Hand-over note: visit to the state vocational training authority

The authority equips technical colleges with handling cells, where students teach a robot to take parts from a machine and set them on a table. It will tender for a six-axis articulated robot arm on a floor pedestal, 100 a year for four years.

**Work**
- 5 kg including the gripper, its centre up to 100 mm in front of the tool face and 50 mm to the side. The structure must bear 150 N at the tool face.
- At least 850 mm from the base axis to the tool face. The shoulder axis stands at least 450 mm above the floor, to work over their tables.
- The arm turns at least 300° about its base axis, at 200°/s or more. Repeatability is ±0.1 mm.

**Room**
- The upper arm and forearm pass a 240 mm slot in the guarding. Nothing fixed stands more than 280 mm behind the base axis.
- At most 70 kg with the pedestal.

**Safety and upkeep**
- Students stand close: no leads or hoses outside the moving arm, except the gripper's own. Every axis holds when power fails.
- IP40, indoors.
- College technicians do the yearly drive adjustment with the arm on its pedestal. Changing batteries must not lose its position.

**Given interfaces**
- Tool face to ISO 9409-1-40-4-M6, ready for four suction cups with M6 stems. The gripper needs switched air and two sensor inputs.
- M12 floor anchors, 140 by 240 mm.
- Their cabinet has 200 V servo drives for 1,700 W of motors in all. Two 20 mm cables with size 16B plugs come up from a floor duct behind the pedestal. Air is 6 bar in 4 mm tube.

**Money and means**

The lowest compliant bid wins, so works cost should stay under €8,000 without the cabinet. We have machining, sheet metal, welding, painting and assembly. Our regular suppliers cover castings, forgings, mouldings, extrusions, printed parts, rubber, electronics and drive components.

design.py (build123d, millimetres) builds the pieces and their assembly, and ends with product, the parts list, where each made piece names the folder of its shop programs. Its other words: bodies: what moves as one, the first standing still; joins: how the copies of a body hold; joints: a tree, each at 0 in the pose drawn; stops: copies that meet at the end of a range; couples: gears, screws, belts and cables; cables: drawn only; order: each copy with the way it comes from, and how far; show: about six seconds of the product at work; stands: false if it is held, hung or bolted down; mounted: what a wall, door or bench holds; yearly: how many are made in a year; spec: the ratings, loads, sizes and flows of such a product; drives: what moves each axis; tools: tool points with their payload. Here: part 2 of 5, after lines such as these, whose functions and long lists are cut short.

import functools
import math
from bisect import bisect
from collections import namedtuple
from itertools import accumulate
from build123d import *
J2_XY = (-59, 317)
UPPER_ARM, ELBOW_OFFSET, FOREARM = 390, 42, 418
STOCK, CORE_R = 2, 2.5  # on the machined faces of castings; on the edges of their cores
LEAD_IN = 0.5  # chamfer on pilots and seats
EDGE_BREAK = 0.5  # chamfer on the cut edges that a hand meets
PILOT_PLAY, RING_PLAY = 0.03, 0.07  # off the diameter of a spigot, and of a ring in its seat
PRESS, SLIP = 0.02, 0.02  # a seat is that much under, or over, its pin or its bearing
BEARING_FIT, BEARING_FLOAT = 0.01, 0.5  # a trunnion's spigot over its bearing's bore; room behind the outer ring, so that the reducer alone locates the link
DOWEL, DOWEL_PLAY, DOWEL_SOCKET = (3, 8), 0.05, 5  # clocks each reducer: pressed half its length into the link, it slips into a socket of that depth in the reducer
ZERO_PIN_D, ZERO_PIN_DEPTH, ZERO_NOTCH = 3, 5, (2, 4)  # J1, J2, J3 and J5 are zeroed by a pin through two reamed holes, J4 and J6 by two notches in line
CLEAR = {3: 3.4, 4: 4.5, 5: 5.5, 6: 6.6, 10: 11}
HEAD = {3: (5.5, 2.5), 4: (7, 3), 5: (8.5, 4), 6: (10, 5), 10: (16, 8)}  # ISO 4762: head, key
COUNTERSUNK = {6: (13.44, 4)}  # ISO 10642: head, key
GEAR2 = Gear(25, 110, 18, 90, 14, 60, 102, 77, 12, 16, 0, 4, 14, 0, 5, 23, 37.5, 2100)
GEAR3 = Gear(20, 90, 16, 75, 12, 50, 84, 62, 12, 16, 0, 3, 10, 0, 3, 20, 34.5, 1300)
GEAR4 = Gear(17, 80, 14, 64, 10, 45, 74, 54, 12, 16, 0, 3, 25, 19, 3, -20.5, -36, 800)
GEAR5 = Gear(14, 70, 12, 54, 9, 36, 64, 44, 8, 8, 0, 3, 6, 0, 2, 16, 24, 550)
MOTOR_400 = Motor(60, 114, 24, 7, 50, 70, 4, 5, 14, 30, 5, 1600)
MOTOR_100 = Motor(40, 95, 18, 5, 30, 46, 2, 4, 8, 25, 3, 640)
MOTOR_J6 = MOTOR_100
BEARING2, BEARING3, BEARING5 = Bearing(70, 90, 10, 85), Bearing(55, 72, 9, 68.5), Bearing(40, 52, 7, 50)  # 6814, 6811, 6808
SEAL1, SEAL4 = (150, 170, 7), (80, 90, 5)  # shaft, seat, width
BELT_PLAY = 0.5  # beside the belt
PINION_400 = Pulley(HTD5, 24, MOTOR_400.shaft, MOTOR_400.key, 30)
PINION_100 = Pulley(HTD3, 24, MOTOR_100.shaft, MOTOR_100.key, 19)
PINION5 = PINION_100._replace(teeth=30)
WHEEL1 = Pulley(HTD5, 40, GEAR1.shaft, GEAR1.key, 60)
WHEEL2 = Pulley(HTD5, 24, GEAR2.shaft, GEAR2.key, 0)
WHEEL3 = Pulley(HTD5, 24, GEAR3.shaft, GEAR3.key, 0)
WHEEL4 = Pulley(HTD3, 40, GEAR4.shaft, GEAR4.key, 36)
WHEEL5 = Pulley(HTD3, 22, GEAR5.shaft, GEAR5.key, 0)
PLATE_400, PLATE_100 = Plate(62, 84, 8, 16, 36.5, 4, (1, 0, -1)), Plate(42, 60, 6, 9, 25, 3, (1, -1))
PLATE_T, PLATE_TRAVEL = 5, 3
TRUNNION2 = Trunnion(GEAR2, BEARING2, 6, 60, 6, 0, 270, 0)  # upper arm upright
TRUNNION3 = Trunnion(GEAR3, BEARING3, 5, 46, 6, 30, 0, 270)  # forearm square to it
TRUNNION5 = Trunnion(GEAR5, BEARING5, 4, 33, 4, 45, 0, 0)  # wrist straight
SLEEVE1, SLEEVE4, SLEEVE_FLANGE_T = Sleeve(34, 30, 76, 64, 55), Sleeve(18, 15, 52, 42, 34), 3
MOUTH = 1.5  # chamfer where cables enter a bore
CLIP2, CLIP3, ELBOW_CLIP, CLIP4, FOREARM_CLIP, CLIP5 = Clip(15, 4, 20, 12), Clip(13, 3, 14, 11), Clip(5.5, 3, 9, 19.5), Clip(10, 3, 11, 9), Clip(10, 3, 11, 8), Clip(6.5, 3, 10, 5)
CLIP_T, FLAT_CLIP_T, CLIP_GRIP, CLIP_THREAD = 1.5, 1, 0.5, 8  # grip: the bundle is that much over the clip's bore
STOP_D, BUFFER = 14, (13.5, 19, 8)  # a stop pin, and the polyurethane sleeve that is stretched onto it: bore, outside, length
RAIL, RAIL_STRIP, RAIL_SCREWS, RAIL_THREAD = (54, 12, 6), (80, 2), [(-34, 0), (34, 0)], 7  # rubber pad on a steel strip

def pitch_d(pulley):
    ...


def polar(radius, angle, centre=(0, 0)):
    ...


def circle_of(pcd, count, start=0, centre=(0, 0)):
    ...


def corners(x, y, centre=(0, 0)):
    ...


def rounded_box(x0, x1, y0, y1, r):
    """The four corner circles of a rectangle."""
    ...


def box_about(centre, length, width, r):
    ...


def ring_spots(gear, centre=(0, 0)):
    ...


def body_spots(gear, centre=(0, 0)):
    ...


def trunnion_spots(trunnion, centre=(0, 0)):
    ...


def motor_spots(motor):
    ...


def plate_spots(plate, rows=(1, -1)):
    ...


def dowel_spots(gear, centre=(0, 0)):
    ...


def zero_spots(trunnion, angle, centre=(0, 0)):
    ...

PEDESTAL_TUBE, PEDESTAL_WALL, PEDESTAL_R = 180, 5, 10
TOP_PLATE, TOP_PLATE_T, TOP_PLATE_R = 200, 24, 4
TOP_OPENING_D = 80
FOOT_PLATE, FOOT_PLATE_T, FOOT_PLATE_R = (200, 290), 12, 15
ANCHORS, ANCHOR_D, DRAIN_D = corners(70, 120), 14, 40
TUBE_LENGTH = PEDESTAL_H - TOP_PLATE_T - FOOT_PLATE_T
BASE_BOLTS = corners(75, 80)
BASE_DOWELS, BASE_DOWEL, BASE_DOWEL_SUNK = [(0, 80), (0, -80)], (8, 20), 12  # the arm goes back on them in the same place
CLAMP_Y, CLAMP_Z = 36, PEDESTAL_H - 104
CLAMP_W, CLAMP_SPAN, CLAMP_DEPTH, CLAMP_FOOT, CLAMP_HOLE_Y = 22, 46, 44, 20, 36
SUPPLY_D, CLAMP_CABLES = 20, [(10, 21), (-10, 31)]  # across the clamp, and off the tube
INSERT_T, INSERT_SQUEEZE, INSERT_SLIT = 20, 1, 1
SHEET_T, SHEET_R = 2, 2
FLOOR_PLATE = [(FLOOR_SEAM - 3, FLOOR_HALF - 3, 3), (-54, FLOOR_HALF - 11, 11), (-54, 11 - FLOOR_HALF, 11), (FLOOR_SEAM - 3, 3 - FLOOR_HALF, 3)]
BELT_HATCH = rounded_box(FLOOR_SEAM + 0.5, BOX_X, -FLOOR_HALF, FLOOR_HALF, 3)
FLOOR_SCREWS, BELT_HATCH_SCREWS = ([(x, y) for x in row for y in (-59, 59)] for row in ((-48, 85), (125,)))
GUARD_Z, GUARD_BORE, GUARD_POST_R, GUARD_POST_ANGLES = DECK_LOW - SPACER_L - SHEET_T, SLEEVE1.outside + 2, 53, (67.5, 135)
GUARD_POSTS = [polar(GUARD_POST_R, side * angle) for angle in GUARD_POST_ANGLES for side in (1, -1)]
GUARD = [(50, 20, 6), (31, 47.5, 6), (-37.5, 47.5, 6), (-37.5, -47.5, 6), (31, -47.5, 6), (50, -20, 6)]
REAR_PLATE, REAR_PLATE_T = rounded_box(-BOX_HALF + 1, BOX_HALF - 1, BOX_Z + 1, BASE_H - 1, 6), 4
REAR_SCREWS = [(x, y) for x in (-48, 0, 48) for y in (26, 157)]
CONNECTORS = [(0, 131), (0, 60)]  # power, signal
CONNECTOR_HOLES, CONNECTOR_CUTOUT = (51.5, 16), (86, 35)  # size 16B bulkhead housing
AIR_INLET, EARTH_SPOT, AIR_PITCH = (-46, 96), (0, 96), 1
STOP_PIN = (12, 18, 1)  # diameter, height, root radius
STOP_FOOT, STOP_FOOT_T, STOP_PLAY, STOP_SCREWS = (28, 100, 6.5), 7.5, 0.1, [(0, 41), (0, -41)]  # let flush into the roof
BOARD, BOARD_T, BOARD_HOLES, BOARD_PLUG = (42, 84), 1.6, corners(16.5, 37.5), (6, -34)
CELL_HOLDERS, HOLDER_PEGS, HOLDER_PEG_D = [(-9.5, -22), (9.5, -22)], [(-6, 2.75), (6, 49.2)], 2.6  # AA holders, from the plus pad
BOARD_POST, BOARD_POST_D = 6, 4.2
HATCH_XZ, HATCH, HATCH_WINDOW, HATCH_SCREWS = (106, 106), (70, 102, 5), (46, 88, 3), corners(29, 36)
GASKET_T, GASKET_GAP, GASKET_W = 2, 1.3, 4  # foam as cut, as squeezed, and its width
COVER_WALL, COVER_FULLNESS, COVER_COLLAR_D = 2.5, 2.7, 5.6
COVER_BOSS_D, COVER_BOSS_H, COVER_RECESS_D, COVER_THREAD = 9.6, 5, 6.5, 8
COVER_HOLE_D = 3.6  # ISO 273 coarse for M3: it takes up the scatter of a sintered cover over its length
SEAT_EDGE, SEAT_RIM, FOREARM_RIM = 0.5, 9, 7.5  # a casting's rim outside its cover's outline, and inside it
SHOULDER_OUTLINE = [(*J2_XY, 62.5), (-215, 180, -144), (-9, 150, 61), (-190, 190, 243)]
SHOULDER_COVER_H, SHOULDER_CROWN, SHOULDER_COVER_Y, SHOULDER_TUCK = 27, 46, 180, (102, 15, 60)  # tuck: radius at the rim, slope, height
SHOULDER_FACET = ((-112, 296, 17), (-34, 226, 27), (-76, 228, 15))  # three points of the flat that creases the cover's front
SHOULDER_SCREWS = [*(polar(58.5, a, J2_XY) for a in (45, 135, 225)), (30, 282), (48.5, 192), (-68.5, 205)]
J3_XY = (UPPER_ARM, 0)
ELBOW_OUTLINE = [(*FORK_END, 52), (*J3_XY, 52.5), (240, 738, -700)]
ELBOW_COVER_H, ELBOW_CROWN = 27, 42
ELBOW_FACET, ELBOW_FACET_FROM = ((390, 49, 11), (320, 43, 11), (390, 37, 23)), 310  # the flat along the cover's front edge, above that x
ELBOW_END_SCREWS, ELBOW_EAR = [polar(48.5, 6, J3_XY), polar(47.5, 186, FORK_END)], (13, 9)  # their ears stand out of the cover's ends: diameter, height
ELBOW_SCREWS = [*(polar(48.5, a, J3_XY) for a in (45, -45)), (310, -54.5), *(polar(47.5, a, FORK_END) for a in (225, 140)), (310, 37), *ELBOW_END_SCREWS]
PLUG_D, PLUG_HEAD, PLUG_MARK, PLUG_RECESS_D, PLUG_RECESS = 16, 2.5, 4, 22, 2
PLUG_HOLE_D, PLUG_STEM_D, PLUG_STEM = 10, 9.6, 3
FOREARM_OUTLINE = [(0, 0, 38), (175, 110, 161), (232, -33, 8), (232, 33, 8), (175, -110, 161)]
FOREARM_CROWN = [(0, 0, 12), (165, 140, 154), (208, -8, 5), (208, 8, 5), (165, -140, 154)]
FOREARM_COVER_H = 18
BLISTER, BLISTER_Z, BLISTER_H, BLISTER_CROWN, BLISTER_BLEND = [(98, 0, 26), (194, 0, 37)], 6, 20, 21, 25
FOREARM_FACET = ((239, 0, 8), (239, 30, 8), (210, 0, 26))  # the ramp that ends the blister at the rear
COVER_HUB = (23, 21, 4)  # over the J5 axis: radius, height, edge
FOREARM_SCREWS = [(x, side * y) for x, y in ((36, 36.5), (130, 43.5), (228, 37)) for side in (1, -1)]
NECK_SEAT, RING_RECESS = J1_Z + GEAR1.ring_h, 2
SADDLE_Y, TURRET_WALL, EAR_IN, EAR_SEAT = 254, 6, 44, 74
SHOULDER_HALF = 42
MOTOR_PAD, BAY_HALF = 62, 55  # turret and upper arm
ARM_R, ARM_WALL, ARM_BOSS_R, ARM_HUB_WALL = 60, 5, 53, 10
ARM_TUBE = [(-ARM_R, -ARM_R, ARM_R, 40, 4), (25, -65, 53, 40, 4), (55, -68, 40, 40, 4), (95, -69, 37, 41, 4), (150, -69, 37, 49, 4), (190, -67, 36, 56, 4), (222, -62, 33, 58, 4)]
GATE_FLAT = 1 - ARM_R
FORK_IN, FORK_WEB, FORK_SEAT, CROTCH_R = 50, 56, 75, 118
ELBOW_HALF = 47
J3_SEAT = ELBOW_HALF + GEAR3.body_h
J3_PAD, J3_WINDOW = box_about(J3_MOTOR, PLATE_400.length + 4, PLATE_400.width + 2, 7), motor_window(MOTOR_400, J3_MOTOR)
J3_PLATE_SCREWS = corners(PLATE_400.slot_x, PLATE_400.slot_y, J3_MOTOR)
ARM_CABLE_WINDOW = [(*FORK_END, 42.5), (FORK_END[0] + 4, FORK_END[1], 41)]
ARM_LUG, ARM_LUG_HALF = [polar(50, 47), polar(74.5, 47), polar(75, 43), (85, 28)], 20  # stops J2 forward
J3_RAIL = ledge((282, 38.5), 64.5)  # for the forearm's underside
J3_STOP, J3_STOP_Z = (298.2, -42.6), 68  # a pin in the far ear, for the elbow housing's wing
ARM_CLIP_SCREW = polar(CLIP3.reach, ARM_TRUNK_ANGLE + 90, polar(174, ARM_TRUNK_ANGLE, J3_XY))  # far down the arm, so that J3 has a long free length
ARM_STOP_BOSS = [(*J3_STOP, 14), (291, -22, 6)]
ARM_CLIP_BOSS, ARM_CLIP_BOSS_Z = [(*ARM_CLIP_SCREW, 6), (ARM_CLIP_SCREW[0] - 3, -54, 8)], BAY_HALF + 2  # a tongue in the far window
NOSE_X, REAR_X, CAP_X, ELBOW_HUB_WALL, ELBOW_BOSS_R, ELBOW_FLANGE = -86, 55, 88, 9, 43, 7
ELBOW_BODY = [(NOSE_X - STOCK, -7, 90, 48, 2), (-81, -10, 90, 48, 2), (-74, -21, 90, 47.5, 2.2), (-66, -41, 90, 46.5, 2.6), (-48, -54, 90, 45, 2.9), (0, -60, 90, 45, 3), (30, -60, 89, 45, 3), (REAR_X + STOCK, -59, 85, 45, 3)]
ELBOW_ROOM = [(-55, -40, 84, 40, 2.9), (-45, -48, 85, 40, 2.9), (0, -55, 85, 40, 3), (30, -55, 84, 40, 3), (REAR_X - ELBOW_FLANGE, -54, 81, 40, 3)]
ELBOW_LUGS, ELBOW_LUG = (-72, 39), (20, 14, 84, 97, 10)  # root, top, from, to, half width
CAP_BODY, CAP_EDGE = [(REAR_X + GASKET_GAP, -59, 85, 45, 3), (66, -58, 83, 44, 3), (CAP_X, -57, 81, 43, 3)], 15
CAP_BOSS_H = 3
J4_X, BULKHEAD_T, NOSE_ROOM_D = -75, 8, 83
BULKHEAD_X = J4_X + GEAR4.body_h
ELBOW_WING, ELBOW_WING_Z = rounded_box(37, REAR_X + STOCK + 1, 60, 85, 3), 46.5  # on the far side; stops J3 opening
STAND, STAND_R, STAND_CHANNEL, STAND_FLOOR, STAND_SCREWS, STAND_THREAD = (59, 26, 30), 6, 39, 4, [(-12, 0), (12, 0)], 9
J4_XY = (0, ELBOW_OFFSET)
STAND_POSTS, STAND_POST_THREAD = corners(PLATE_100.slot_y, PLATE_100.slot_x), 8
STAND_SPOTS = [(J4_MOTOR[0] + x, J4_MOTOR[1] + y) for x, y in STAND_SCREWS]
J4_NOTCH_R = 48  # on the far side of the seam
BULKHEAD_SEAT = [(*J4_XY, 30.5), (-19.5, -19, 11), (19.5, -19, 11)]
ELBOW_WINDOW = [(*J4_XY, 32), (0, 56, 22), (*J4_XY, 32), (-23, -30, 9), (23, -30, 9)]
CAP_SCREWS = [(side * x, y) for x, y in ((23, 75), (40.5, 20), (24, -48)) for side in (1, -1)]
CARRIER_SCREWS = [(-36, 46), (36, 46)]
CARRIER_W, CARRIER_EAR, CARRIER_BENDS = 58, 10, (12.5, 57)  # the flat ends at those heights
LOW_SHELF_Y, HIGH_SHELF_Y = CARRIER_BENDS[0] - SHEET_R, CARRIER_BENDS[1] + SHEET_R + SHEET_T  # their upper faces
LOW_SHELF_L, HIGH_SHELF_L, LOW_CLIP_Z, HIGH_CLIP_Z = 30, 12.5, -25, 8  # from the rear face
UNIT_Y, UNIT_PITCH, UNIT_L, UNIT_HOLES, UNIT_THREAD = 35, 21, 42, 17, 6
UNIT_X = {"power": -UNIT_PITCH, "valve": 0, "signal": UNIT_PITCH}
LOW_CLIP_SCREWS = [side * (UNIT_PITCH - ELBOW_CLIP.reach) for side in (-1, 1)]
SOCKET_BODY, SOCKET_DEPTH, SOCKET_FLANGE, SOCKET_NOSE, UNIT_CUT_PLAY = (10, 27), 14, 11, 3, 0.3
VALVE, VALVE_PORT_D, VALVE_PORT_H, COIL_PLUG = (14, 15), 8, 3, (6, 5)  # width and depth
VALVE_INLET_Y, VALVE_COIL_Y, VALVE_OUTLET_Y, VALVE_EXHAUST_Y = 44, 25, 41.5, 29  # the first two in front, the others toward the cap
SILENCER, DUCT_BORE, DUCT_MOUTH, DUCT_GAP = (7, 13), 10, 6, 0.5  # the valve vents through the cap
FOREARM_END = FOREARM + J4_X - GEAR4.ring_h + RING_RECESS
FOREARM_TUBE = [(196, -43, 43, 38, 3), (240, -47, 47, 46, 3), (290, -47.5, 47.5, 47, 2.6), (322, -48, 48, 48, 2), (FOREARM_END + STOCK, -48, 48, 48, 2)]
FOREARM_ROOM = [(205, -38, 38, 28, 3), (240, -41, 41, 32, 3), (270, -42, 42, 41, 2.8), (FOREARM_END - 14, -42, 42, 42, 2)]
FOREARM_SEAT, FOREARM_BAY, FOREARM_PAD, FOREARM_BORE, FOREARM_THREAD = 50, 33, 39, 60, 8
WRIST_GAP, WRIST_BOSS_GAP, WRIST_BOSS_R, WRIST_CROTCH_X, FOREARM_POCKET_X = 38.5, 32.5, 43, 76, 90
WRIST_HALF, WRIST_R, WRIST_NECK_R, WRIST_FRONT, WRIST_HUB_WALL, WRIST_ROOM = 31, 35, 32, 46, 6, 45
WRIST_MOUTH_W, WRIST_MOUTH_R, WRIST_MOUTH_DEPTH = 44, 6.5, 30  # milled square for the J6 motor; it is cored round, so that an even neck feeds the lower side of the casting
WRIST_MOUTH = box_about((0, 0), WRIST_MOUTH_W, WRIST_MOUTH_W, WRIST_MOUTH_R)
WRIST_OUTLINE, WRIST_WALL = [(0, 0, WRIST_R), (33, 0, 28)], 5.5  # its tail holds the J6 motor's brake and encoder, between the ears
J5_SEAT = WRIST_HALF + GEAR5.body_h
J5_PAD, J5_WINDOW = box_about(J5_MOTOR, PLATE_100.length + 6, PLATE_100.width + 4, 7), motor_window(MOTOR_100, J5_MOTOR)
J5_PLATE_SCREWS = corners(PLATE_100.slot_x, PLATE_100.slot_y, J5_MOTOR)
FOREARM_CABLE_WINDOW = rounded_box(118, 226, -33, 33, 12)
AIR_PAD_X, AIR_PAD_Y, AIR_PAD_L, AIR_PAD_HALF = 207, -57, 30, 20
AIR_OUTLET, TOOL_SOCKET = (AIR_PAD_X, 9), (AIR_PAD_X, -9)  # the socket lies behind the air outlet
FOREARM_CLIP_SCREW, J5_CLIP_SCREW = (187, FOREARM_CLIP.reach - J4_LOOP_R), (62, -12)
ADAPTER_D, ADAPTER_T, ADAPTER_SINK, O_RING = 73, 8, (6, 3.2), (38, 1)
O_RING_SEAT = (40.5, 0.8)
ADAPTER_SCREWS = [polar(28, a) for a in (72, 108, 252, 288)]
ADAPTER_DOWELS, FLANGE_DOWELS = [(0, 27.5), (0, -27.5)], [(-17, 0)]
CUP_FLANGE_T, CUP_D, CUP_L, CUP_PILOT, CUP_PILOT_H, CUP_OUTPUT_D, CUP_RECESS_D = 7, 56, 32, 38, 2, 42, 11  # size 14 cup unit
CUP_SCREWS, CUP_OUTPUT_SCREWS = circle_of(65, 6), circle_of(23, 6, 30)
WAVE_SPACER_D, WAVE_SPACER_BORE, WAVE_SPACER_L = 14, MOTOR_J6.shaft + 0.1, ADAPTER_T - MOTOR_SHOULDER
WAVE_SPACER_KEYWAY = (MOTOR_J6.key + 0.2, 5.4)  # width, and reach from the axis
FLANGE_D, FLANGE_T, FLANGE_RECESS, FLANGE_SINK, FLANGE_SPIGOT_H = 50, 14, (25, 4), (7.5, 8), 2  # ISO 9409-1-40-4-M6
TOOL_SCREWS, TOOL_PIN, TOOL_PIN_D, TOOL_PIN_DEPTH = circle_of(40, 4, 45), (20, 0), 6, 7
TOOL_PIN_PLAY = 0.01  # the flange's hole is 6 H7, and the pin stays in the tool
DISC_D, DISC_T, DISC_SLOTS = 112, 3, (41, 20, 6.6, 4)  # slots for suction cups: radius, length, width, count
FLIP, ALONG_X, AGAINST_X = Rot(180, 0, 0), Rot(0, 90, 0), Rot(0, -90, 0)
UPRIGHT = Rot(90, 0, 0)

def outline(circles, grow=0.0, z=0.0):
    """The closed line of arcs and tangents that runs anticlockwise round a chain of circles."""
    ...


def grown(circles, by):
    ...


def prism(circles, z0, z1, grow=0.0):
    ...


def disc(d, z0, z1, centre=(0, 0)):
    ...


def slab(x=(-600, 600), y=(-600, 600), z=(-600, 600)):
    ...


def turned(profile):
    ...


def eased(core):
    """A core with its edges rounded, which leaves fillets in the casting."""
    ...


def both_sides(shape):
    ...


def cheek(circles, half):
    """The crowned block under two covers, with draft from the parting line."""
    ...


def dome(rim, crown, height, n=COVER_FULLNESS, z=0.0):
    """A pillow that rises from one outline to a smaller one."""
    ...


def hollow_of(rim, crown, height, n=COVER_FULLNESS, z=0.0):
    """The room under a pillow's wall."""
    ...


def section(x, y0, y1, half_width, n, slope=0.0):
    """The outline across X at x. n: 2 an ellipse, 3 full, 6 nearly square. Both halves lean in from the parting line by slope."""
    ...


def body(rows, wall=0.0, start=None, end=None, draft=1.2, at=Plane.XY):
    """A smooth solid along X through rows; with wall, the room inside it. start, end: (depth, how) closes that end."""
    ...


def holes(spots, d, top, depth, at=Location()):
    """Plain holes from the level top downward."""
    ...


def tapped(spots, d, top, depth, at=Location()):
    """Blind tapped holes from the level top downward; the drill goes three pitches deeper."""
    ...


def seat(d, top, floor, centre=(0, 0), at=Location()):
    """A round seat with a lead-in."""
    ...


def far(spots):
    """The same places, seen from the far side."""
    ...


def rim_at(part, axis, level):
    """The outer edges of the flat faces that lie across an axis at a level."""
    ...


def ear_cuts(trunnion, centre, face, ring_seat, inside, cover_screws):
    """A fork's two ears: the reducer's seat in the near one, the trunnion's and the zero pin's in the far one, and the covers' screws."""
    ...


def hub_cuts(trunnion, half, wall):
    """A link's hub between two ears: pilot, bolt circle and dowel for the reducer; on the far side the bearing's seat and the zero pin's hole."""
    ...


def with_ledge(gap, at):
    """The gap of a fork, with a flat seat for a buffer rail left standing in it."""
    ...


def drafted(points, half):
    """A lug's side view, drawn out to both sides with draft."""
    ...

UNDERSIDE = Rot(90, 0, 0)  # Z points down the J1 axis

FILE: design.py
@functools.cache
def upper_arm_skin():
    with BuildPart() as skin:
        add(body(ARM_TUBE, start=(ARM_R, "barrel")))
        add(cheek(ELBOW_OUTLINE, FORK_SEAT + STOCK))
        add(drafted(ARM_LUG[::-1], ARM_LUG_HALF))
        with BuildSketch():  # hub
            Circle(ARM_BOSS_R + 1.5)
        extrude(amount=SHOULDER_HALF + STOCK, both=True, taper=2)
    return skin.part


@functools.cache
def upper_arm_gap():
    return with_ledge(disc(2 * CROTCH_R, -FORK_IN, FORK_IN, J3_XY), J3_RAIL)


@functools.cache
def upper_arm_room():
    """Hollow tube, motor bay and the pockets under both covers"""
    out, hub = FORK_SEAT + 3 * STOCK, SHOULDER_HALF + 3 * STOCK
    pads = slab(z=(0, MOTOR_PAD + STOCK)) - disc(2 * (CROTCH_R + 2), 0, out, J3_XY)
    pocket = prism(ELBOW_OUTLINE, FORK_WEB, out, -SEAT_RIM) - pads - disc(GEAR3.ring + 8, 0, J3_SEAT + STOCK, J3_XY)
    with BuildPart() as room:
        add(body(ARM_TUBE[:-1], ARM_WALL, start=(ARM_R, "barrel")))
        add([disc(BEARING2.shoulder + 8, SHOULDER_HALF - ARM_HUB_WALL - STOCK, hub), disc(BEARING2.outside + 10, BEARING2.width + 3 - SHOULDER_HALF, -hub)], mode=Mode.SUBTRACT)
        add([disc(GEAR2.pilot - 2 * STOCK, 0, hub), disc(BEARING2.shoulder - 2 * STOCK, -hub, 0)])
        add(eased(prism(ELBOW_OUTLINE, -BAY_HALF, BAY_HALF, -4) - disc(2 * (CROTCH_R + ARM_WALL + 1), -out, out, J3_XY)))
        add([*both_sides(pocket), prism(J3_WINDOW, -out, out, -STOCK), prism(ARM_CABLE_WINDOW, -out, 0)])
        add(disc(GEAR3.body + 1 - 2 * STOCK, -out, out, J3_XY))
        add([prism(ARM_STOP_BOSS, -J3_STOP_Z, -FORK_IN), prism(ARM_CLIP_BOSS, -J3_STOP_Z, -ARM_CLIP_BOSS_Z)], mode=Mode.SUBTRACT)
    return room.part


def make_upper_arm():
    with BuildPart() as arm:
        add(upper_arm_skin())
        add(upper_arm_gap(), mode=Mode.SUBTRACT)
        add(upper_arm_room(), mode=Mode.SUBTRACT)
        add(both_sides(slab(z=(FORK_SEAT, 200))) + both_sides(slab(x=(-100, ARM_R), z=(SHOULDER_HALF, 200))) + [slab(x=(-100, GATE_FLAT))], mode=Mode.SUBTRACT)  # faced: cover seats, hub, gate
        add(hub_cuts(TRUNNION2, SHOULDER_HALF, ARM_HUB_WALL), mode=Mode.SUBTRACT)
        add([prism(J3_PAD, MOTOR_PAD, FORK_SEAT + 1), prism(J3_WINDOW, BAY_HALF - 1, MOTOR_PAD + 1), *holes(J3_PLATE_SCREWS, PLATE_400.screw, MOTOR_PAD, MOTOR_PAD - BAY_HALF + 1)], mode=Mode.SUBTRACT)
        add(ear_cuts(TRUNNION3, J3_XY, FORK_SEAT, J3_SEAT, FORK_IN, ELBOW_SCREWS), mode=Mode.SUBTRACT)
        add(tapped(RAIL_SCREWS, 4, 0, RAIL_THREAD, J3_RAIL) + holes(far([ARM_CLIP_SCREW]), 3, J3_STOP_Z, J3_STOP_Z - ARM_CLIP_BOSS_Z, FLIP), mode=Mode.SUBTRACT)
        add(holes(far([J3_STOP]), STOP_D - PRESS, J3_STOP_Z, J3_STOP_Z - FORK_IN, FLIP), mode=Mode.SUBTRACT)
    return arm.part


@functools.cache
def elbow_housing_skin():
    root, top, low, high, half = ELBOW_LUG
    with BuildPart() as skin:
        add(body(ELBOW_BODY, draft=0.6))
        with BuildSketch():  # hub
            Circle(ELBOW_BOSS_R + 1.5)
        extrude(amount=ELBOW_HALF + STOCK, both=True, taper=2)
        add([drafted([(x - root / 2, low), (x + root / 2, low), (x + top / 2, high), (x - top / 2, high)], half) for x in ELBOW_LUGS])
        add(Solid.make_loft([outline(ELBOW_WING), outline(ELBOW_WING, -1, -ELBOW_WING_Z)], ruled=True))
    return skin.part


@functools.cache
def elbow_housing_room():
    """Room for the J4 drive, the valve and the harness plugs"""
    hub = ELBOW_HALF + 3 * STOCK
    with BuildPart() as room:
        add(body(ELBOW_ROOM, draft=0.6))
        add([disc(BEARING3.shoulder + 6, ELBOW_HALF - ELBOW_HUB_WALL - STOCK, hub), disc(BEARING3.outside + 9, BEARING3.width + 3 - ELBOW_HALF, -hub)], mode=Mode.SUBTRACT)
        add([disc(GEAR3.pilot - 2 * STOCK, 0, hub), disc(BEARING3.shoulder - 2 * STOCK, -hub, 0), prism(ELBOW_WINDOW, REAR_X - 15, REAR_X + 3 * STOCK).moved(ALONG_X)])
        add([disc(NOSE_ROOM_D - 2 * STOCK, NOSE_X - 3 * STOCK, BULKHEAD_X - STOCK, J4_XY).moved(ALONG_X), disc(GEAR4.pilot - 2 * STOCK, NOSE_X, BULKHEAD_X + 20, J4_XY).moved(ALONG_X)])
    return room.part


def make_elbow_housing():
    inner = BULKHEAD_X + BULKHEAD_T
    with BuildPart() as housing:
        add(elbow_housing_skin())
        add(elbow_housing_room(), mode=Mode.SUBTRACT)
        add([slab(x=(-200, NOSE_X)), slab(x=(REAR_X, 200)), *both_sides(disc(2 * ELBOW_BOSS_R + 6, ELBOW_HALF, 100))], mode=Mode.SUBTRACT)  # faced: nose, rear, hub
        add(hub_cuts(TRUNNION3, ELBOW_HALF, ELBOW_HUB_WALL), mode=Mode.SUBTRACT)
        add([seat(SEAL4[1], -NOSE_X, -NOSE_X - SEAL4[2], J4_XY, AGAINST_X), disc(NOSE_ROOM_D, NOSE_X, BULKHEAD_X, J4_XY).moved(ALONG_X), seat(GEAR4.pilot, -BULKHEAD_X, -inner - 5, J4_XY, AGAINST_X)], mode=Mode.SUBTRACT)
        add([prism(BULKHEAD_SEAT, inner, REAR_X).moved(ALONG_X), *holes(body_spots(GEAR4, J4_XY), CLEAR[GEAR4.screw], inner, BULKHEAD_T, ALONG_X), *tapped(STAND_SPOTS, 4, inner, STAND_THREAD, ALONG_X)], mode=Mode.SUBTRACT)
        add(holes(dowel_spots(GEAR4, J4_XY), DOWEL[0] - PRESS, -BULKHEAD_X, BULKHEAD_T, AGAINST_X) + holes([(-J4_NOTCH_R, ELBOW_OFFSET)], ZERO_NOTCH[0], -NOSE_X, ZERO_NOTCH[1], AGAINST_X), mode=Mode.SUBTRACT)
        add(tapped(CAP_SCREWS + CARRIER_SCREWS, 3, REAR_X, COVER_THREAD, ALONG_X), mode=Mode.SUBTRACT)
    return housing.part


@functools.cache
def forearm_skin():
    x0, x1, low = AIR_PAD_X - AIR_PAD_L / 2, AIR_PAD_X + AIR_PAD_L / 2, AIR_PAD_Y - STOCK
    with BuildPart() as skin:
        add(cheek(FOREARM_OUTLINE, FOREARM_SEAT + STOCK))
        add(body(FOREARM_TUBE, draft=0.6))
        add(drafted([(x0 - 3, low + 16), (x0, low), (x1, low), (x1 + 3, low + 16)], AIR_PAD_HALF))
    return skin.part


@functools.cache
def forearm_gap():
    gap = prism(rounded_box(-100, WRIST_CROTCH_X, -WRIST_GAP, WRIST_GAP, 5), -100, 100).moved(UPRIGHT)
    return gap.cut(*both_sides(disc(2 * WRIST_BOSS_R, WRIST_BOSS_GAP, 100)))


@functools.cache
def forearm_room():
    """Hollow tube, motor bay and the pockets under both covers"""
    out = FOREARM_SEAT + 3 * STOCK
    pocket = prism(FOREARM_OUTLINE, FOREARM_PAD + STOCK, out, -FOREARM_RIM) & slab(x=(FOREARM_POCKET_X, 600))
    with BuildPart() as room:
        add(eased(prism(FOREARM_OUTLINE, -FOREARM_BAY, FOREARM_BAY, -3.5) & slab(x=(WRIST_CROTCH_X + 6, 600))))
        add(eased(body(FOREARM_ROOM, draft=0)))
        add(both_sides(pocket.cut(*holes(FOREARM_SCREWS, COVER_BOSS_D, out, out))))
        add([prism(J5_WINDOW, 0, out, -STOCK), prism(FOREARM_CABLE_WINDOW, -out, 0), disc(GEAR5.body + 1 - 2 * STOCK, -out, out)])
        add(disc(FOREARM_BORE, FOREARM_END - 20, FOREARM_END + 3 * STOCK).moved(ALONG_X))
    return room.part


def make_forearm():
    ring_seat = FOREARM_END - RING_RECESS
    with BuildPart() as forearm:
        add(forearm_skin())
        add(forearm_gap(), mode=Mode.SUBTRACT)
        add(forearm_room(), mode=Mode.SUBTRACT)
        add([*both_sides(slab(z=(FOREARM_SEAT, 200))), slab(x=(FOREARM_END, 500)), slab(y=(-200, AIR_PAD_Y))], mode=Mode.SUBTRACT)  # faced: cover seats, end, air pad
        add([seat(GEAR4.ring, FOREARM_END, ring_seat, at=ALONG_X), *tapped(ring_spots(GEAR4), GEAR4.screw, ring_seat, FOREARM_THREAD, ALONG_X)], mode=Mode.SUBTRACT)
        add([prism(J5_PAD, FOREARM_PAD, FOREARM_SEAT + 1), prism(J5_WINDOW, FOREARM_BAY - 1, FOREARM_PAD + 1), *holes(J5_PLATE_SCREWS, PLATE_100.screw, FOREARM_PAD, FOREARM_PAD - FOREARM_BAY + 1)], mode=Mode.SUBTRACT)
        add(holes([AIR_OUTLET], 10, -AIR_PAD_Y, 20, UNDERSIDE) + holes([TOOL_SOCKET], 8, -AIR_PAD_Y, 20, UNDERSIDE) + holes([(J4_NOTCH_R, 0)], ZERO_NOTCH[0], FOREARM_END, ZERO_NOTCH[1], ALONG_X), mode=Mode.SUBTRACT)
        add(holes([FOREARM_CLIP_SCREW], 3, FOREARM_PAD + STOCK, FOREARM_PAD + STOCK - FOREARM_BAY) + tapped(far([J5_CLIP_SCREW]), 3, FOREARM_SEAT, CLIP_THREAD, FLIP), mode=Mode.SUBTRACT)
        add(ear_cuts(TRUNNION5, (0, 0), FOREARM_SEAT, J5_SEAT, WRIST_BOSS_GAP, FOREARM_SCREWS), mode=Mode.SUBTRACT)
    return forearm.part


@functools.cache
def wrist_body_skin():
    half = WRIST_HALF + STOCK + 0.5
    with BuildPart() as skin:
        with BuildSketch():  # barrel and tail
            add(Face(outline(WRIST_OUTLINE)))
        extrude(amount=half, both=True, taper=2)
        with BuildSketch(Plane.YZ):  # neck
            Circle(WRIST_NECK_R)
        extrude(amount=-WRIST_FRONT - STOCK)
    return skin.part


@functools.cache
def wrist_body_room():
    """Room for the J6 motor"""
    half, out = WRIST_ROOM / 2, WRIST_HALF + 3 * STOCK
    with BuildPart() as room:
        with BuildSketch():
            add(Face(outline(WRIST_OUTLINE, -WRIST_WALL)))
        extrude(amount=half, both=True)
        fillet(room.edges().filter_by(Plane.XY).filter_by(lambda edge: abs(edge.center().Z) > 1), CORE_R)
        add(disc(WRIST_MOUTH_W - 2 * STOCK, 0, WRIST_FRONT + 3 * STOCK).moved(AGAINST_X))
        add([disc(GEAR5.pilot - 2 * STOCK, 0, out), disc(BEARING5.shoulder - 2 * STOCK, -out, 0)])
    return room.part


def make_wrist_body():
    with BuildPart() as wrist:
        add(wrist_body_skin())
        add(wrist_body_room(), mode=Mode.SUBTRACT)
        add([*both_sides(slab(z=(WRIST_HALF, 100))), slab(x=(-100, -WRIST_FRONT))], mode=Mode.SUBTRACT)  # faced: sides, front
        add(prism(WRIST_MOUTH, WRIST_FRONT - WRIST_MOUTH_DEPTH, WRIST_FRONT + 1).moved(AGAINST_X), mode=Mode.SUBTRACT)
        add(hub_cuts(TRUNNION5, WRIST_HALF, WRIST_HUB_WALL), mode=Mode.SUBTRACT)
        add(tapped(ADAPTER_SCREWS, 3, WRIST_FRONT, COVER_THREAD + 1, AGAINST_X) + holes(ADAPTER_DOWELS, DOWEL[0] - PRESS, WRIST_FRONT, DOWEL[1] / 2 + 2, AGAINST_X), mode=Mode.SUBTRACT)
    return wrist.part


# ================================================================ covers and gaskets
def notches(screws, rim, d, floor, at=Location()):
    """A slot from each screw out through the nearest place of the rim, from the level floor upward."""
    ends = [rim.distance_to_with_closest_points((x, y, 0))[1] for x, y in screws]
    return [prism([(x, y, d / 2), (end.X, end.Y, d / 2)], floor, 60).moved(at) for (x, y), end in zip(screws, ends)]

def cover(skin, room, rim, screws, ears=(), boss_h=COVER_BOSS_H, at=Location()):
    """A shell with a sunk boss at each screw. The recess is open outward (in an ear, only above it), so no thin skin stands beside it.
    A collar under the boss bears on the casting, and so sets the gasket's squeeze."""
    plain = [spot for spot in screws if spot not in ears]
    with BuildPart() as shell:
        add(skin)
        add(room.cut(*notches(screws, rim, COVER_BOSS_D, -2, at)), mode=Mode.SUBTRACT)
        add(holes(screws, COVER_COLLAR_D, 0, GASKET_GAP, at))
        add(notches(plain, rim, COVER_RECESS_D, boss_h, at) + notches(ears, rim, COVER_RECESS_D, ELBOW_EAR[1], at), mode=Mode.SUBTRACT)
        add(holes(ears, COVER_RECESS_D, ELBOW_EAR[1], ELBOW_EAR[1] - boss_h, at) + holes(screws, COVER_HOLE_D, boss_h + 1, boss_h + 1 + GASKET_T, at), mode=Mode.SUBTRACT)
    return shell.part


def shoulder_tuck(wall):
    """The cone that draws the shoulder cover in to the turret's rim."""
    (r, slope, high), top = SHOULDER_TUCK, J2_XY[1]
    flare = r - wall + high * math.tan(math.radians(slope))
    cone = turned([(0, wall), (r - wall, wall), (flare, high), (2 * r, 2 * high), (2 * r, top), (0, top)])
    return cone.moved(Plane(origin=(0, SHOULDER_COVER_Y, -EAR_SEAT - GASKET_GAP), z_dir=(0, 1, 0)).location)


def facet(points, wall=0.0):
    """All that lies outside a flat through three points of a cover."""
    a, b, c = (Vector(*point) for point in points)
    normal = (c - a).cross(b - a)
    return slab(z=(-wall, 100)).moved(Plane(origin=a, z_dir=normal * math.copysign(1, normal.Z)).location)


@functools.cache
def make_shoulder_cover():
    shape = (SHOULDER_OUTLINE, grown(SHOULDER_OUTLINE, -SHOULDER_CROWN), SHOULDER_COVER_H)
    return cover((dome(*shape) & shoulder_tuck(0)) - facet(SHOULDER_FACET), (hollow_of(*shape) & shoulder_tuck(COVER_WALL)) - facet(SHOULDER_FACET, COVER_WALL), outline(SHOULDER_OUTLINE), SHOULDER_SCREWS)


def make_far_shoulder_cover():
    with BuildPart() as shell:
        add(make_shoulder_cover())
        mirror(about=Plane.XY, mode=Mode.REPLACE)
    return shell.part


@functools.cache
def make_elbow_cover():
    shape, floor = (ELBOW_OUTLINE, grown(ELBOW_OUTLINE, -ELBOW_CROWN), ELBOW_COVER_H), ELBOW_COVER_H - PLUG_RECESS
    outer, inner = (facet(ELBOW_FACET, wall) & slab(x=(ELBOW_FACET_FROM, 600)) for wall in (0, COVER_WALL))
    skin = (dome(*shape) - outer).fuse(*holes(ELBOW_END_SCREWS, *ELBOW_EAR, ELBOW_EAR[1]))
    with BuildPart() as shell:
        add(cover(skin, hollow_of(*shape) - inner - disc(PLUG_RECESS_D + 4, floor - PLUG_STEM, 60, J3_XY), outline(ELBOW_OUTLINE), ELBOW_SCREWS, ELBOW_END_SCREWS))
        with Locations((*J3_XY, ELBOW_COVER_H)):
            CounterBoreHole(PLUG_HOLE_D / 2, PLUG_RECESS_D / 2, PLUG_RECESS, depth=PLUG_RECESS + PLUG_STEM + 1)
    return shell.part


def make_far_elbow_cover():
    with BuildPart() as shell:
        add(make_elbow_cover())
        mirror(about=Plane.XY, mode=Mode.REPLACE)
    return shell.part


def make_forearm_cover():
    shape = (FOREARM_OUTLINE, FOREARM_CROWN, FOREARM_COVER_H)
    blister = (BLISTER, grown(BLISTER, -BLISTER_CROWN), BLISTER_H, 2, BLISTER_Z)
    radius, height, edge = COVER_HUB
    with BuildPart() as skin:
        add(dome(*shape))
        add(dome(*blister))
        fillet(skin.edges(Select.NEW), BLISTER_BLEND)
        Cylinder(radius, height, align=(Align.CENTER, Align.CENTER, Align.MIN))
        fillet(skin.edges().filter_by(GeomType.CIRCLE).filter_by(lambda e: abs(e.center().Z - height) < 0.01), edge)
        add(facet(FOREARM_FACET), mode=Mode.SUBTRACT)
    room = hollow_of(*shape) + hollow_of(*blister) + disc(2 * (radius - edge), 0, height - COVER_WALL)
    return cover(skin.part, room - facet(FOREARM_FACET, COVER_WALL), outline(FOREARM_OUTLINE), FOREARM_SCREWS)


def make_elbow_cap():
    """A duct leads the valve's exhaust from the silencer to the outside"""
    ends, axis, start = dict(end=(CAP_EDGE, "flat"), draft=0.6), Pos(0, VALVE_EXHAUST_Y) * ALONG_X, REAR_X + SHEET_T + DUCT_GAP
    rim, at = section(0, *CAP_BODY[0][1:]).moved(AGAINST_X), Pos(CAP_BODY[0][0], 0) * ALONG_X
    with BuildPart() as cap:
        add(cover(body(CAP_BODY, **ends), body(CAP_BODY, COVER_WALL, **ends), rim, CAP_SCREWS, boss_h=CAP_BOSS_H, at=at))
        add(tube(DUCT_BORE, DUCT_BORE + 2 * COVER_WALL, start, CAP_X - 1).moved(axis))
        add(disc(DUCT_MOUTH, start, CAP_X + 1).moved(axis), mode=Mode.SUBTRACT)
    return cap.part


def gasket(outer, inner, screws):
    """A foam frame with an eye round each collar, drawn as cut"""
    with BuildPart() as frame:
        with BuildSketch():
            add(outer)
            add(inner, mode=Mode.SUBTRACT)
            with Locations(*screws):
                Circle(COVER_BOSS_D / 2)
            add(outer, mode=Mode.INTERSECT)
            with Locations(*screws):
                Circle(COVER_COLLAR_D / 2, mode=Mode.SUBTRACT)
        extrude(amount=GASKET_T)
    return frame.part


def make_shoulder_gasket():
    outer, inner = (Face(outline(SHOULDER_OUTLINE, -w)) & slab(y=(SHOULDER_COVER_Y + 0.7 * w, 600)) for w in (-SEAT_EDGE, GASKET_W))
    return gasket(outer, inner, SHOULDER_SCREWS)


def make_elbow_gasket():
    return gasket(Face(outline(ELBOW_OUTLINE, SEAT_EDGE)), Face(outline(ELBOW_OUTLINE, -GASKET_W)), ELBOW_SCREWS)


def make_forearm_gasket():
    return gasket(Face(outline(FOREARM_OUTLINE, SEAT_EDGE)), Face(outline(FOREARM_OUTLINE, -COVER_WALL)), FOREARM_SCREWS)


def make_cap_gasket():
    _, y0, y1, half, n = CAP_BODY[0]
    outer, inner = (Face(section(0, y0 + w, y1 - w, half - w, n).moved(AGAINST_X)) for w in (0, COVER_WALL))
    return gasket(outer, inner, CAP_SCREWS)


def make_axis_plug():
    """The bright plug on the J3 axis, bonded into its cover with epoxy."""
    head, stem = PLUG_D / 2, PLUG_STEM_D / 2
    with BuildPart() as plug:
        with BuildSketch(Plane.XZ):
            Polygon((0, -PLUG_STEM), (stem - LEAD_IN, -PLUG_STEM), (stem, LEAD_IN - PLUG_STEM), (stem, 0), (head, 0), (head, PLUG_HEAD - 1), (head - 1, PLUG_HEAD), (PLUG_MARK / 2, PLUG_HEAD), (0, PLUG_HEAD - PLUG_MARK / 2), align=None)
        revolve(axis=Axis.Z)
    return plug.part


# ================================================================ pedestal and sheet pieces
def make_pedestal_foot():
    with BuildPart() as foot:
        with BuildSketch():
            RectangleRounded(*FOOT_PLATE, FOOT_PLATE_R)
            Circle(DRAIN_D / 2, mode=Mode.SUBTRACT)
            with Locations(*ANCHORS):
                Circle(ANCHOR_D / 2, mode=Mode.SUBTRACT)
        extrude(amount=FOOT_PLATE_T)
        chamfer(foot.edges().filter_by(Plane.XY), EDGE_BREAK)
    return foot.part


CLAMP_AT = Plane.YZ.offset(PEDESTAL_TUBE / 2).location * Pos(CLAMP_Y, CLAMP_Z)
CLAMP_SCREWS = [(-CLAMP_HOLE_Y, 0), (CLAMP_HOLE_Y, 0)]


def make_pedestal_tube():
    with BuildPart() as tube:
        with BuildSketch():
            RectangleRounded(PEDESTAL_TUBE, PEDESTAL_TUBE, PEDESTAL_R)
            RectangleRounded(PEDESTAL_TUBE - 2 * PEDESTAL_WALL, PEDESTAL_TUBE - 2 * PEDESTAL_WALL, PEDESTAL_R - PEDESTAL_WALL, mode=Mode.SUBTRACT)
        extrude(amount=TUBE_LENGTH)
        add(holes(CLAMP_SCREWS, 5, 1, PEDESTAL_WALL + 2, Pos(0, 0, -FOOT_PLATE_T) * CLAMP_AT), mode=Mode.SUBTRACT)
    return tube.part


def make_pedestal_top():
    with BuildPart() as top:
        with BuildSketch():
            RectangleRounded(TOP_PLATE, TOP_PLATE, TOP_PLATE_R)
            Circle(TOP_OPENING_D / 2, mode=Mode.SUBTRACT)
            with Locations(*BASE_BOLTS):
                Circle(10 / 2, mode=Mode.SUBTRACT)  # M10
        extrude(amount=TOP_PLATE_T)
        chamfer(rim_at(top, Axis.Z, 0) + rim_at(top, Axis.Z, TOP_PLATE_T), EDGE_BREAK)
        add(holes(BASE_DOWELS, BASE_DOWEL[0] - PRESS, TOP_PLATE_T, BASE_DOWEL_SUNK), mode=Mode.SUBTRACT)
    return top.part


def make_cable_clamp():
    inner, outer, end, top = CLAMP_SPAN / 2, CLAMP_SPAN / 2 + SHEET_T, CLAMP_SPAN / 2 + CLAMP_FOOT, CLAMP_DEPTH + SHEET_T
    half = [(inner, CLAMP_DEPTH), (inner, 0), (end, 0), (end, SHEET_T), (outer, SHEET_T), (outer, top)]
    with BuildPart() as clamp:
        with BuildSketch(Plane.XZ) as profile:
            Polygon(*half, *[(-x, z) for x, z in reversed(half)], align=None)
            for radius, bends in ((SHEET_R, (half[0], half[4])), (SHEET_R + SHEET_T, (half[1], half[5]))):
                fillet([v for v in profile.vertices() if (round(abs(v.X), 3), round(v.Y, 3)) in bends], radius)
        extrude(amount=CLAMP_W / 2, both=True)
        add(holes(CLAMP_SCREWS, CLEAR[5], SHEET_T, SHEET_T), mode=Mode.SUBTRACT)
    return clamp.part


def make_clamp_insert():
    """A slit rubber block, drawn as cut: its holes are under the cables' size, and the strap squeezes it onto them"""
    with BuildPart() as insert:
        with BuildSketch():
            RectangleRounded(CLAMP_SPAN, CLAMP_DEPTH + INSERT_SQUEEZE, SHEET_R, align=(Align.CENTER, Align.MIN))
            for x, y in CLAMP_CABLES:
                with Locations((x, y)):
                    Circle((SUPPLY_D - INSERT_SQUEEZE) / 2, mode=Mode.SUBTRACT)
                    Rectangle(CLAMP_SPAN, INSERT_SLIT, align=(Align.MIN if x > 0 else Align.MAX, Align.CENTER), mode=Mode.SUBTRACT)
        extrude(amount=INSERT_T)
    return insert.part


def make_harness_guard():
    """Lies between the harness and the J1 pulley and belt; the J1 sleeve ends in its bore"""
    with BuildPart() as guard:
        with BuildSketch():
            add(Face(outline(GUARD)))
            Circle(GUARD_BORE / 2, mode=Mode.SUBTRACT)
            with Locations(*GUARD_POSTS):
                Circle(CLEAR[3] / 2, mode=Mode.SUBTRACT)
        extrude(amount=SHEET_T)
    return guard.part


def lid(circles, screws):
    with BuildPart() as plate:
        with BuildSketch():
            add(Face(outline(circles)))
            with Locations(*screws):
                Circle(CLEAR[4] / 2, mode=Mode.SUBTRACT)
        extrude(amount=SHEET_T)
    return plate.part


def make_floor_plate():
    return lid(FLOOR_PLATE, FLOOR_SCREWS)


def make_belt_hatch():
    """It lies behind the pedestal, so the J1 belt is tensioned with the arm in place"""
    return lid(BELT_HATCH, BELT_HATCH_SCREWS)


def make_battery_hatch():
    """It carries the battery board, so a cell is changed with the connectors plugged in and the encoders fed"""
    with BuildPart() as hatch:
        add(lid(box_about((0, 0), *HATCH), HATCH_SCREWS))
        add(holes(BOARD_HOLES, BOARD_POST_D, SHEET_T, SHEET_T), mode=Mode.SUBTRACT)
    return hatch.part


CONNECTOR_SCREWS = [spot for centre in CONNECTORS for spot in corners(*CONNECTOR_HOLES, centre)]
REAR_PLATE_THREADS = [*CONNECTOR_SCREWS, EARTH_SPOT]


def make_connector_plate():
    with BuildPart() as plate:
        with BuildSketch():
            add(Face(outline(REAR_PLATE)))
            with Locations(*CONNECTORS):
                RectangleRounded(*CONNECTOR_CUTOUT, 2, mode=Mode.SUBTRACT)
            for d, spots in [(CLEAR[4], REAR_SCREWS), (10.5, [AIR_INLET]), (4, REAR_PLATE_THREADS)]:
                with Locations(*spots):
                    Circle(d / 2, mode=Mode.SUBTRACT)
        extrude(amount=REAR_PLATE_T)
    return plate.part


def make_battery_board():
    with BuildPart() as board:
        with BuildSketch():
            Rectangle(*BOARD)
            with Locations(*BOARD_HOLES):
                Circle(3.2 / 2, mode=Mode.SUBTRACT)
            with Locations(*CELL_HOLDERS), Locations(*HOLDER_PEGS):
                Circle(HOLDER_PEG_D / 2, mode=Mode.SUBTRACT)
        extrude(amount=BOARD_T)
    return board.part


CARRIER_HOLES = [(x, UNIT_Y + side * UNIT_HOLES) for x in UNIT_X.values() for side in (1, -1)]
LOW_CLIP_AT = [Plane(origin=(x, LOW_SHELF_Y, LOW_CLIP_Z), x_dir=(x, 0, 0), z_dir=(0, 1, 0)).location for x in LOW_CLIP_SCREWS]
HIGH_CLIP_AT = Plane(origin=(-CLIP4.reach, HIGH_SHELF_Y, HIGH_CLIP_Z), x_dir=(1, 0, 0), z_dir=(0, 1, 0)).location


def carrier_face():
    """The upright part of the valve carrier, between its bends."""
    low, high = CARRIER_BENDS
    with BuildSketch() as face:
        with Locations((0, low)):
            Rectangle(CARRIER_W, high - low, align=(Align.CENTER, Align.MIN))
        with Locations((0, CARRIER_SCREWS[0][1])):
            SlotCenterToCenter(2 * CARRIER_SCREWS[1][0] - 3, CARRIER_EAR)
        with Locations((UNIT_X["power"], UNIT_Y), (UNIT_X["signal"], UNIT_Y)):
            RectangleRounded(*(size + 2 * UNIT_CUT_PLAY for size in SOCKET_BODY), 1, mode=Mode.SUBTRACT)
        for d, spots in ((DUCT_BORE, [(0, VALVE_EXHAUST_Y)]), (VALVE_PORT_D + 1, [(0, VALVE_OUTLET_Y)]), (CLEAR[3], CARRIER_SCREWS + CARRIER_HOLES)):
            with Locations(*spots):
                Circle(d / 2, mode=Mode.SUBTRACT)
    return face.sketch


def make_valve_carrier():
    """Carries the valve, the two sockets of the wrist harness, and three clips. Drawn back 30 on the slack of its leads, it bares its front"""
    (low, high), t, r = CARRIER_BENDS, SHEET_T, SHEET_R
    with BuildPart() as carrier:
        extrude(carrier_face(), t, (0, 0, 1))
        with BuildSketch(Plane.YZ):  # low shelf
            with BuildLine():
                RadiusArc((low - r, -r), (low, 0), r)
                Polyline((low - r, -r), (low - r, -LOW_SHELF_L), (low - r - t, -LOW_SHELF_L), (low - r - t, -r))
                RadiusArc((low - r - t, -r), (low, t), r + t)
                Line((low, t), (low, 0))
            make_face()
        extrude(amount=CARRIER_W / 2, both=True)
        with BuildSketch(Plane.YZ):  # high shelf
            with BuildLine():
                RadiusArc((high + r, t + r), (high, t), r)
                Polyline((high + r, t + r), (high + r, HIGH_SHELF_L), (high + r + t, HIGH_SHELF_L), (high + r + t, t + r))
                RadiusArc((high + r + t, t + r), (high, 0), r + t)
                Line((high, 0), (high, t))
            make_face()
        extrude(amount=CARRIER_W / 2, both=True)
        add([disc(3, -t, 0).moved(at) for at in (*LOW_CLIP_AT, HIGH_CLIP_AT)], mode=Mode.SUBTRACT)  # M3
    return carrier.part


def make_j4_motor_stand():
    """Straddles the J4 belt, and leads the motor's heat into the bulkhead: about 1 W/K"""
    length, width, height = STAND
    with BuildPart() as stand:
        with BuildSketch():
            RectangleRounded(length, width, STAND_R)
            with Locations(*STAND_SCREWS):
                Circle(CLEAR[4] / 2, mode=Mode.SUBTRACT)
        extrude(amount=height)
        with BuildSketch(Plane.XY.offset(STAND_FLOOR)):
            Rectangle(STAND_CHANNEL, width)
        extrude(amount=height, mode=Mode.SUBTRACT)
        add(tapped(STAND_POSTS, 3, height, STAND_POST_THREAD), mode=Mode.SUBTRACT)
    return stand.part


def motor_plate(plate, motor):
    """Takes the motor's pilot and screws, and slides in its slots"""
    with BuildPart() as piece:
        with BuildSketch():
            RectangleRounded(plate.length, plate.width, plate.corner)
            Circle(motor.pilot / 2, mode=Mode.SUBTRACT)
            with Locations(*motor_spots(motor)):
                Circle(motor.screw / 2, mode=Mode.SUBTRACT)
            with Locations(*plate_spots(plate, plate.rows)):
                SlotCenterToCenter(PLATE_TRAVEL, plate.screw + 0.6, mode=Mode.SUBTRACT)
        extrude(amount=PLATE_T)
        add(seat(motor.pilot, 0, -PLATE_T, at=FLIP), mode=Mode.SUBTRACT)
    return piece.part


def make_large_motor_plate():
    return motor_plate(PLATE_400, MOTOR_400)


def make_small_motor_plate():
    return motor_plate(PLATE_100, MOTOR_100)


def make_tool_disc():
    radius, length, width, count = DISC_SLOTS
    with BuildPart() as plate:
        with BuildSketch():
            Circle(DISC_D / 2)
            Circle(FLANGE_RECESS[0] / 2, mode=Mode.SUBTRACT)
            with Locations(*TOOL_SCREWS):
                Circle(CLEAR[6] / 2, mode=Mode.SUBTRACT)
            with Locations(TOOL_PIN):
                Circle((TOOL_PIN_D - PRESS) / 2, mode=Mode.SUBTRACT)
            with PolarLocations(radius, count):
                SlotOverall(length, width, mode=Mode.SUBTRACT)
        extrude(amount=DISC_T)
    return plate.part


# ================================================================ turned pieces
def trunnion_profile(trunnion):
    gear, bearing = trunnion.gear, trunnion.bearing
    flange, spigot, bore = (gear.ring - RING_PLAY) / 2, (bearing.bore + BEARING_FIT) / 2, trunnion.bore / 2
    neck, end, top = spigot + (bearing.outside - bearing.bore) / 8, -gear.body_h - bearing.width, trunnion.flange
    outside = [(spigot - LEAD_IN, end), (spigot, end + LEAD_IN), (spigot, -gear.body_h), (neck, -gear.body_h), (neck, 0), (flange - LEAD_IN, 0), (flange, LEAD_IN), (flange, top)]
    return outside + [(bore + MOUTH, top), (bore, top - MOUTH), (bore, end + 1), (bore + 1, end)]


def trunnion_piece(trunnion):
    """Carries the far side's bearing, and draws it out with it, which frees the reducer's screws; the harness passes through it"""
    with BuildPart() as piece:
        with BuildSketch(Plane.XZ):
            Polygon(*trunnion_profile(trunnion), align=None)
        revolve(axis=Axis.Z)
        add(holes(trunnion_spots(trunnion), CLEAR[trunnion.gear.screw], trunnion.flange, trunnion.flange), mode=Mode.SUBTRACT)
        add(holes(zero_spots(trunnion, trunnion.ear_zero), ZERO_PIN_D + 1, trunnion.flange, trunnion.flange), mode=Mode.SUBTRACT)
    return piece.part


def make_j2_trunnion():
    return trunnion_piece(TRUNNION2)


def make_j3_trunnion():
    return trunnion_piece(TRUNNION3)


def make_j5_trunnion():
    return trunnion_piece(TRUNNION5)


def sleeve_profile(sleeve):
    outside, bore, flange, end, top = sleeve.outside / 2, sleeve.bore / 2, sleeve.flange / 2, -sleeve.length, SLEEVE_FLANGE_T
    return [(outside - 0.3, end), (outside, end + 0.3), (outside, 0), (flange, 0), (flange, top), (bore + MOUTH, top), (bore, top - MOUTH), (bore, end + LEAD_IN), (bore + LEAD_IN, end)]


def sleeve_piece(sleeve):
    """Keeps the harness off the reducer's fast hollow shaft"""
    with BuildPart() as piece:
        with BuildSketch(Plane.XZ):
            Polygon(*sleeve_profile(sleeve), align=None)
        revolve(axis=Axis.Z)
        add(holes(circle_of(sleeve.pcd, 3), CLEAR[3], SLEEVE_FLANGE_T, SLEEVE_FLANGE_T), mode=Mode.SUBTRACT)
    return piece.part


def make_j1_sleeve():
    return sleeve_piece(SLEEVE1)


def make_j4_sleeve():
    return sleeve_piece(SLEEVE4)


def tip_r(pulley):
    return round(pitch_d(pulley) / 2 - pulley.tooth.cord, 2)


def pulley_top(pulley):
    return pulley.tooth.flange + pulley.tooth.width + 2 * BELT_PLAY


def key_top(shaft, key):
    return shaft / 2 + 0.4 * key


def set_screw_z(pulley):
    return -pulley.tooth.hub / 2 if pulley.hub else (pulley.tooth.flange + pulley_top(pulley)) / 2


def teeth_of(pulley):
    """Round grooves and round tips, in turn."""
    tooth, step, r = pulley.tooth, 360 / pulley.teeth, tip_r(pulley)
    return [c for k in range(pulley.teeth) for c in ((*polar(r - tooth.depth + tooth.groove, k * step), -tooth.groove), (*polar(r - tooth.tip, (k + 0.5) * step), tooth.tip))]


def pulley_piece(pulley):
    """A toothed pulley with one flange, a keyway and a set screw over the key"""
    tooth, top, bore = pulley.tooth, pulley_top(pulley), pulley.bore / 2
    bottom = -tooth.hub if pulley.hub else 0
    with BuildPart() as piece:
        with BuildSketch():
            Circle(tip_r(pulley) + tooth.rise)
        extrude(amount=tooth.flange)
        add(prism(teeth_of(pulley), tooth.flange, top))
        if pulley.hub:
            with BuildSketch():
                Circle(pulley.hub / 2)
            extrude(amount=bottom)
        with BuildSketch(Plane.XZ):
            Polygon((0, bottom), (bore + 0.3, bottom), (bore, bottom + 0.3), (bore, top - 0.3), (bore + 0.3, top), (0, top), align=None)
        revolve(axis=Axis.Z, mode=Mode.SUBTRACT)
        with BuildSketch():
            Rectangle(key_top(pulley.bore, pulley.key) + 0.15, pulley.key, align=(Align.MIN, Align.CENTER))
        extrude(amount=top + tooth.hub, both=True, mode=Mode.SUBTRACT)
        with BuildSketch(Plane.YZ.offset(bore)):
            with Locations((0, set_screw_z(pulley))):
                Circle(tooth.set_screw[0] / 2)
        extrude(amount=tip_r(pulley), mode=Mode.SUBTRACT)
    return piece.part


def make_large_motor_pulley():
    return pulley_piece(PINION_400)


def make_small_motor_pulley():
    return pulley_piece(PINION_100)


def make_j5_motor_pulley():
    return pulley_piece(PINION5)


def make_j1_pulley():
    return pulley_piece(WHEEL1)


def make_j2_pulley():
    return pulley_piece(WHEEL2)


def make_j3_pulley():
    return pulley_piece(WHEEL3)


def make_j4_pulley():
    return pulley_piece(WHEEL4)


def make_j5_pulley():
    return pulley_piece(WHEEL5)


def adapter_profile():
    outside, pilot, cup, groove, floor = ADAPTER_D / 2, MOTOR_J6.pilot / 2, CUP_PILOT / 2, O_RING_SEAT[0] / 2, ADAPTER_T - CUP_PILOT_H - 0.5
    rim = [(outside - LEAD_IN, 0), (outside, LEAD_IN), (outside, ADAPTER_T - LEAD_IN), (outside - LEAD_IN, ADAPTER_T)]
    return rim + [(groove, ADAPTER_T), (groove, ADAPTER_T - O_RING_SEAT[1]), (cup, ADAPTER_T - O_RING_SEAT[1]), (cup, floor), (pilot, floor), (pilot, LEAD_IN), (pilot + LEAD_IN, 0)]


def make_j6_adapter():
    """Centres the J6 motor on its reducer, and closes the wrist body. Flat sealant under the motor's flange keeps the grease in."""
    with BuildPart() as adapter:
        with BuildSketch(Plane.XZ):
            Polygon(*adapter_profile(), align=None)
        revolve(axis=Axis.Z)
        with Locations(*[(x, y, ADAPTER_T) for x, y in ADAPTER_SCREWS]):
            CounterBoreHole(CLEAR[3] / 2, ADAPTER_SINK[0] / 2, ADAPTER_SINK[1])
        for d, spots in ((4, CUP_SCREWS), (MOTOR_J6.screw, motor_spots(MOTOR_J6)), (DOWEL[0] + DOWEL_PLAY, ADAPTER_DOWELS)):
            add(holes(spots, d, ADAPTER_T, ADAPTER_T), mode=Mode.SUBTRACT)
        add(holes([(0, -ADAPTER_D / 2)], ZERO_NOTCH[0], ADAPTER_T, ZERO_NOTCH[1]), mode=Mode.SUBTRACT)
    return adapter.part


def flange_profile():
    outside, spigot, recess, floor = FLANGE_D / 2, (CUP_RECESS_D - PILOT_PLAY) / 2, FLANGE_RECESS[0] / 2, FLANGE_T - FLANGE_RECESS[1]
    back = [(0, -FLANGE_SPIGOT_H), (spigot - LEAD_IN, -FLANGE_SPIGOT_H), (spigot, LEAD_IN - FLANGE_SPIGOT_H), (spigot, 0), (outside - 1, 0), (outside, 1)]
    return back + [(outside, FLANGE_T - LEAD_IN), (outside - LEAD_IN, FLANGE_T), (recess + LEAD_IN, FLANGE_T), (recess, FLANGE_T - LEAD_IN), (recess, floor), (0, floor)]


def make_tool_flange():
    """Its face is ISO 9409-1-40-4-M6."""
    with BuildPart() as flange:
        with BuildSketch(Plane.XZ):
            Polygon(*flange_profile(), align=None)
        revolve(axis=Axis.Z)
        with Locations(*[(x, y, FLANGE_T) for x, y in CUP_OUTPUT_SCREWS]):
            CounterBoreHole(CLEAR[4] / 2, FLANGE_SINK[0] / 2, FLANGE_SINK[1])
        add(holes(TOOL_SCREWS, 6, FLANGE_T, FLANGE_T) + holes([TOOL_PIN], TOOL_PIN_D + TOOL_PIN_PLAY, FLANGE_T, TOOL_PIN_DEPTH + 2), mode=Mode.SUBTRACT)
        add(holes(FLANGE_DOWELS, DOWEL[0] - PRESS, FLANGE_T, FLANGE_T) + holes([(0, -FLANGE_D / 2)], ZERO_NOTCH[0], FLANGE_T, ZERO_NOTCH[1]), mode=Mode.SUBTRACT)
    return flange.part


def make_stop_block():
    """The J1 stop: pin and foot are one piece. The foot bears on the end of its pocket, and its two screws only hold it down."""
    d, height, root = STOP_PIN
    with BuildPart() as block:
        with BuildSketch():
            add(Face(outline(box_about((0, 0), *STOP_FOOT), -STOP_PLAY / 2)))
        extrude(amount=-STOP_FOOT_T)
        with BuildSketch():
            Circle(d / 2)
        extrude(amount=height)
        rings = block.edges().filter_by(GeomType.CIRCLE).filter_by(lambda edge: abs(edge.radius - d / 2) < 0.01).sort_by(Axis.Z)
        fillet(rings[0], root)
        chamfer(block.edges().group_by(Axis.Z)[-1], LEAD_IN)
        with Locations(*STOP_SCREWS):
            CounterSinkHole(CLEAR[6] / 2, COUNTERSUNK[6][0] / 2, counter_sink_angle=90)
    return block.part


def make_j6_spacer():
    """Lies between the shoulder of the J6 motor's shaft and the wave generator, and sets its depth in the cup within 0.1"""
    with BuildPart() as spacer:
        with BuildSketch():
            Circle(WAVE_SPACER_D / 2)
            Circle(WAVE_SPACER_BORE / 2, mode=Mode.SUBTRACT)
            Rectangle(*WAVE_SPACER_KEYWAY[::-1], align=(Align.MIN, Align.CENTER), mode=Mode.SUBTRACT)
        extrude(amount=WAVE_SPACER_L)
    return spacer.part


# ================================================================ bought parts
def hexagon(across, z0, z1):
    return Solid.extrude(Face(Wire.make_polygon([(*polar(across / math.sqrt(3), 60 * k), z0) for k in range(6)])), (0, 0, z1 - z0))


def tube(inside, outside, z0, z1):
    return turned([(inside / 2, z0), (outside / 2, z0), (outside / 2, z1), (inside / 2, z1)])


def shank(d, length):
    return [(0, -length), (0.38 * d, -length), (d / 2, 0.12 * d - length), (d / 2, 0)]


@functools.cache
def cap_screw(d, length):
    head, key = HEAD[d]
    return turned([*shank(d, length), (head / 2, 0), (head / 2, 0.9 * d), (0.45 * head, d), (0, d)]).cut(hexagon(key, 0.45 * d, d))
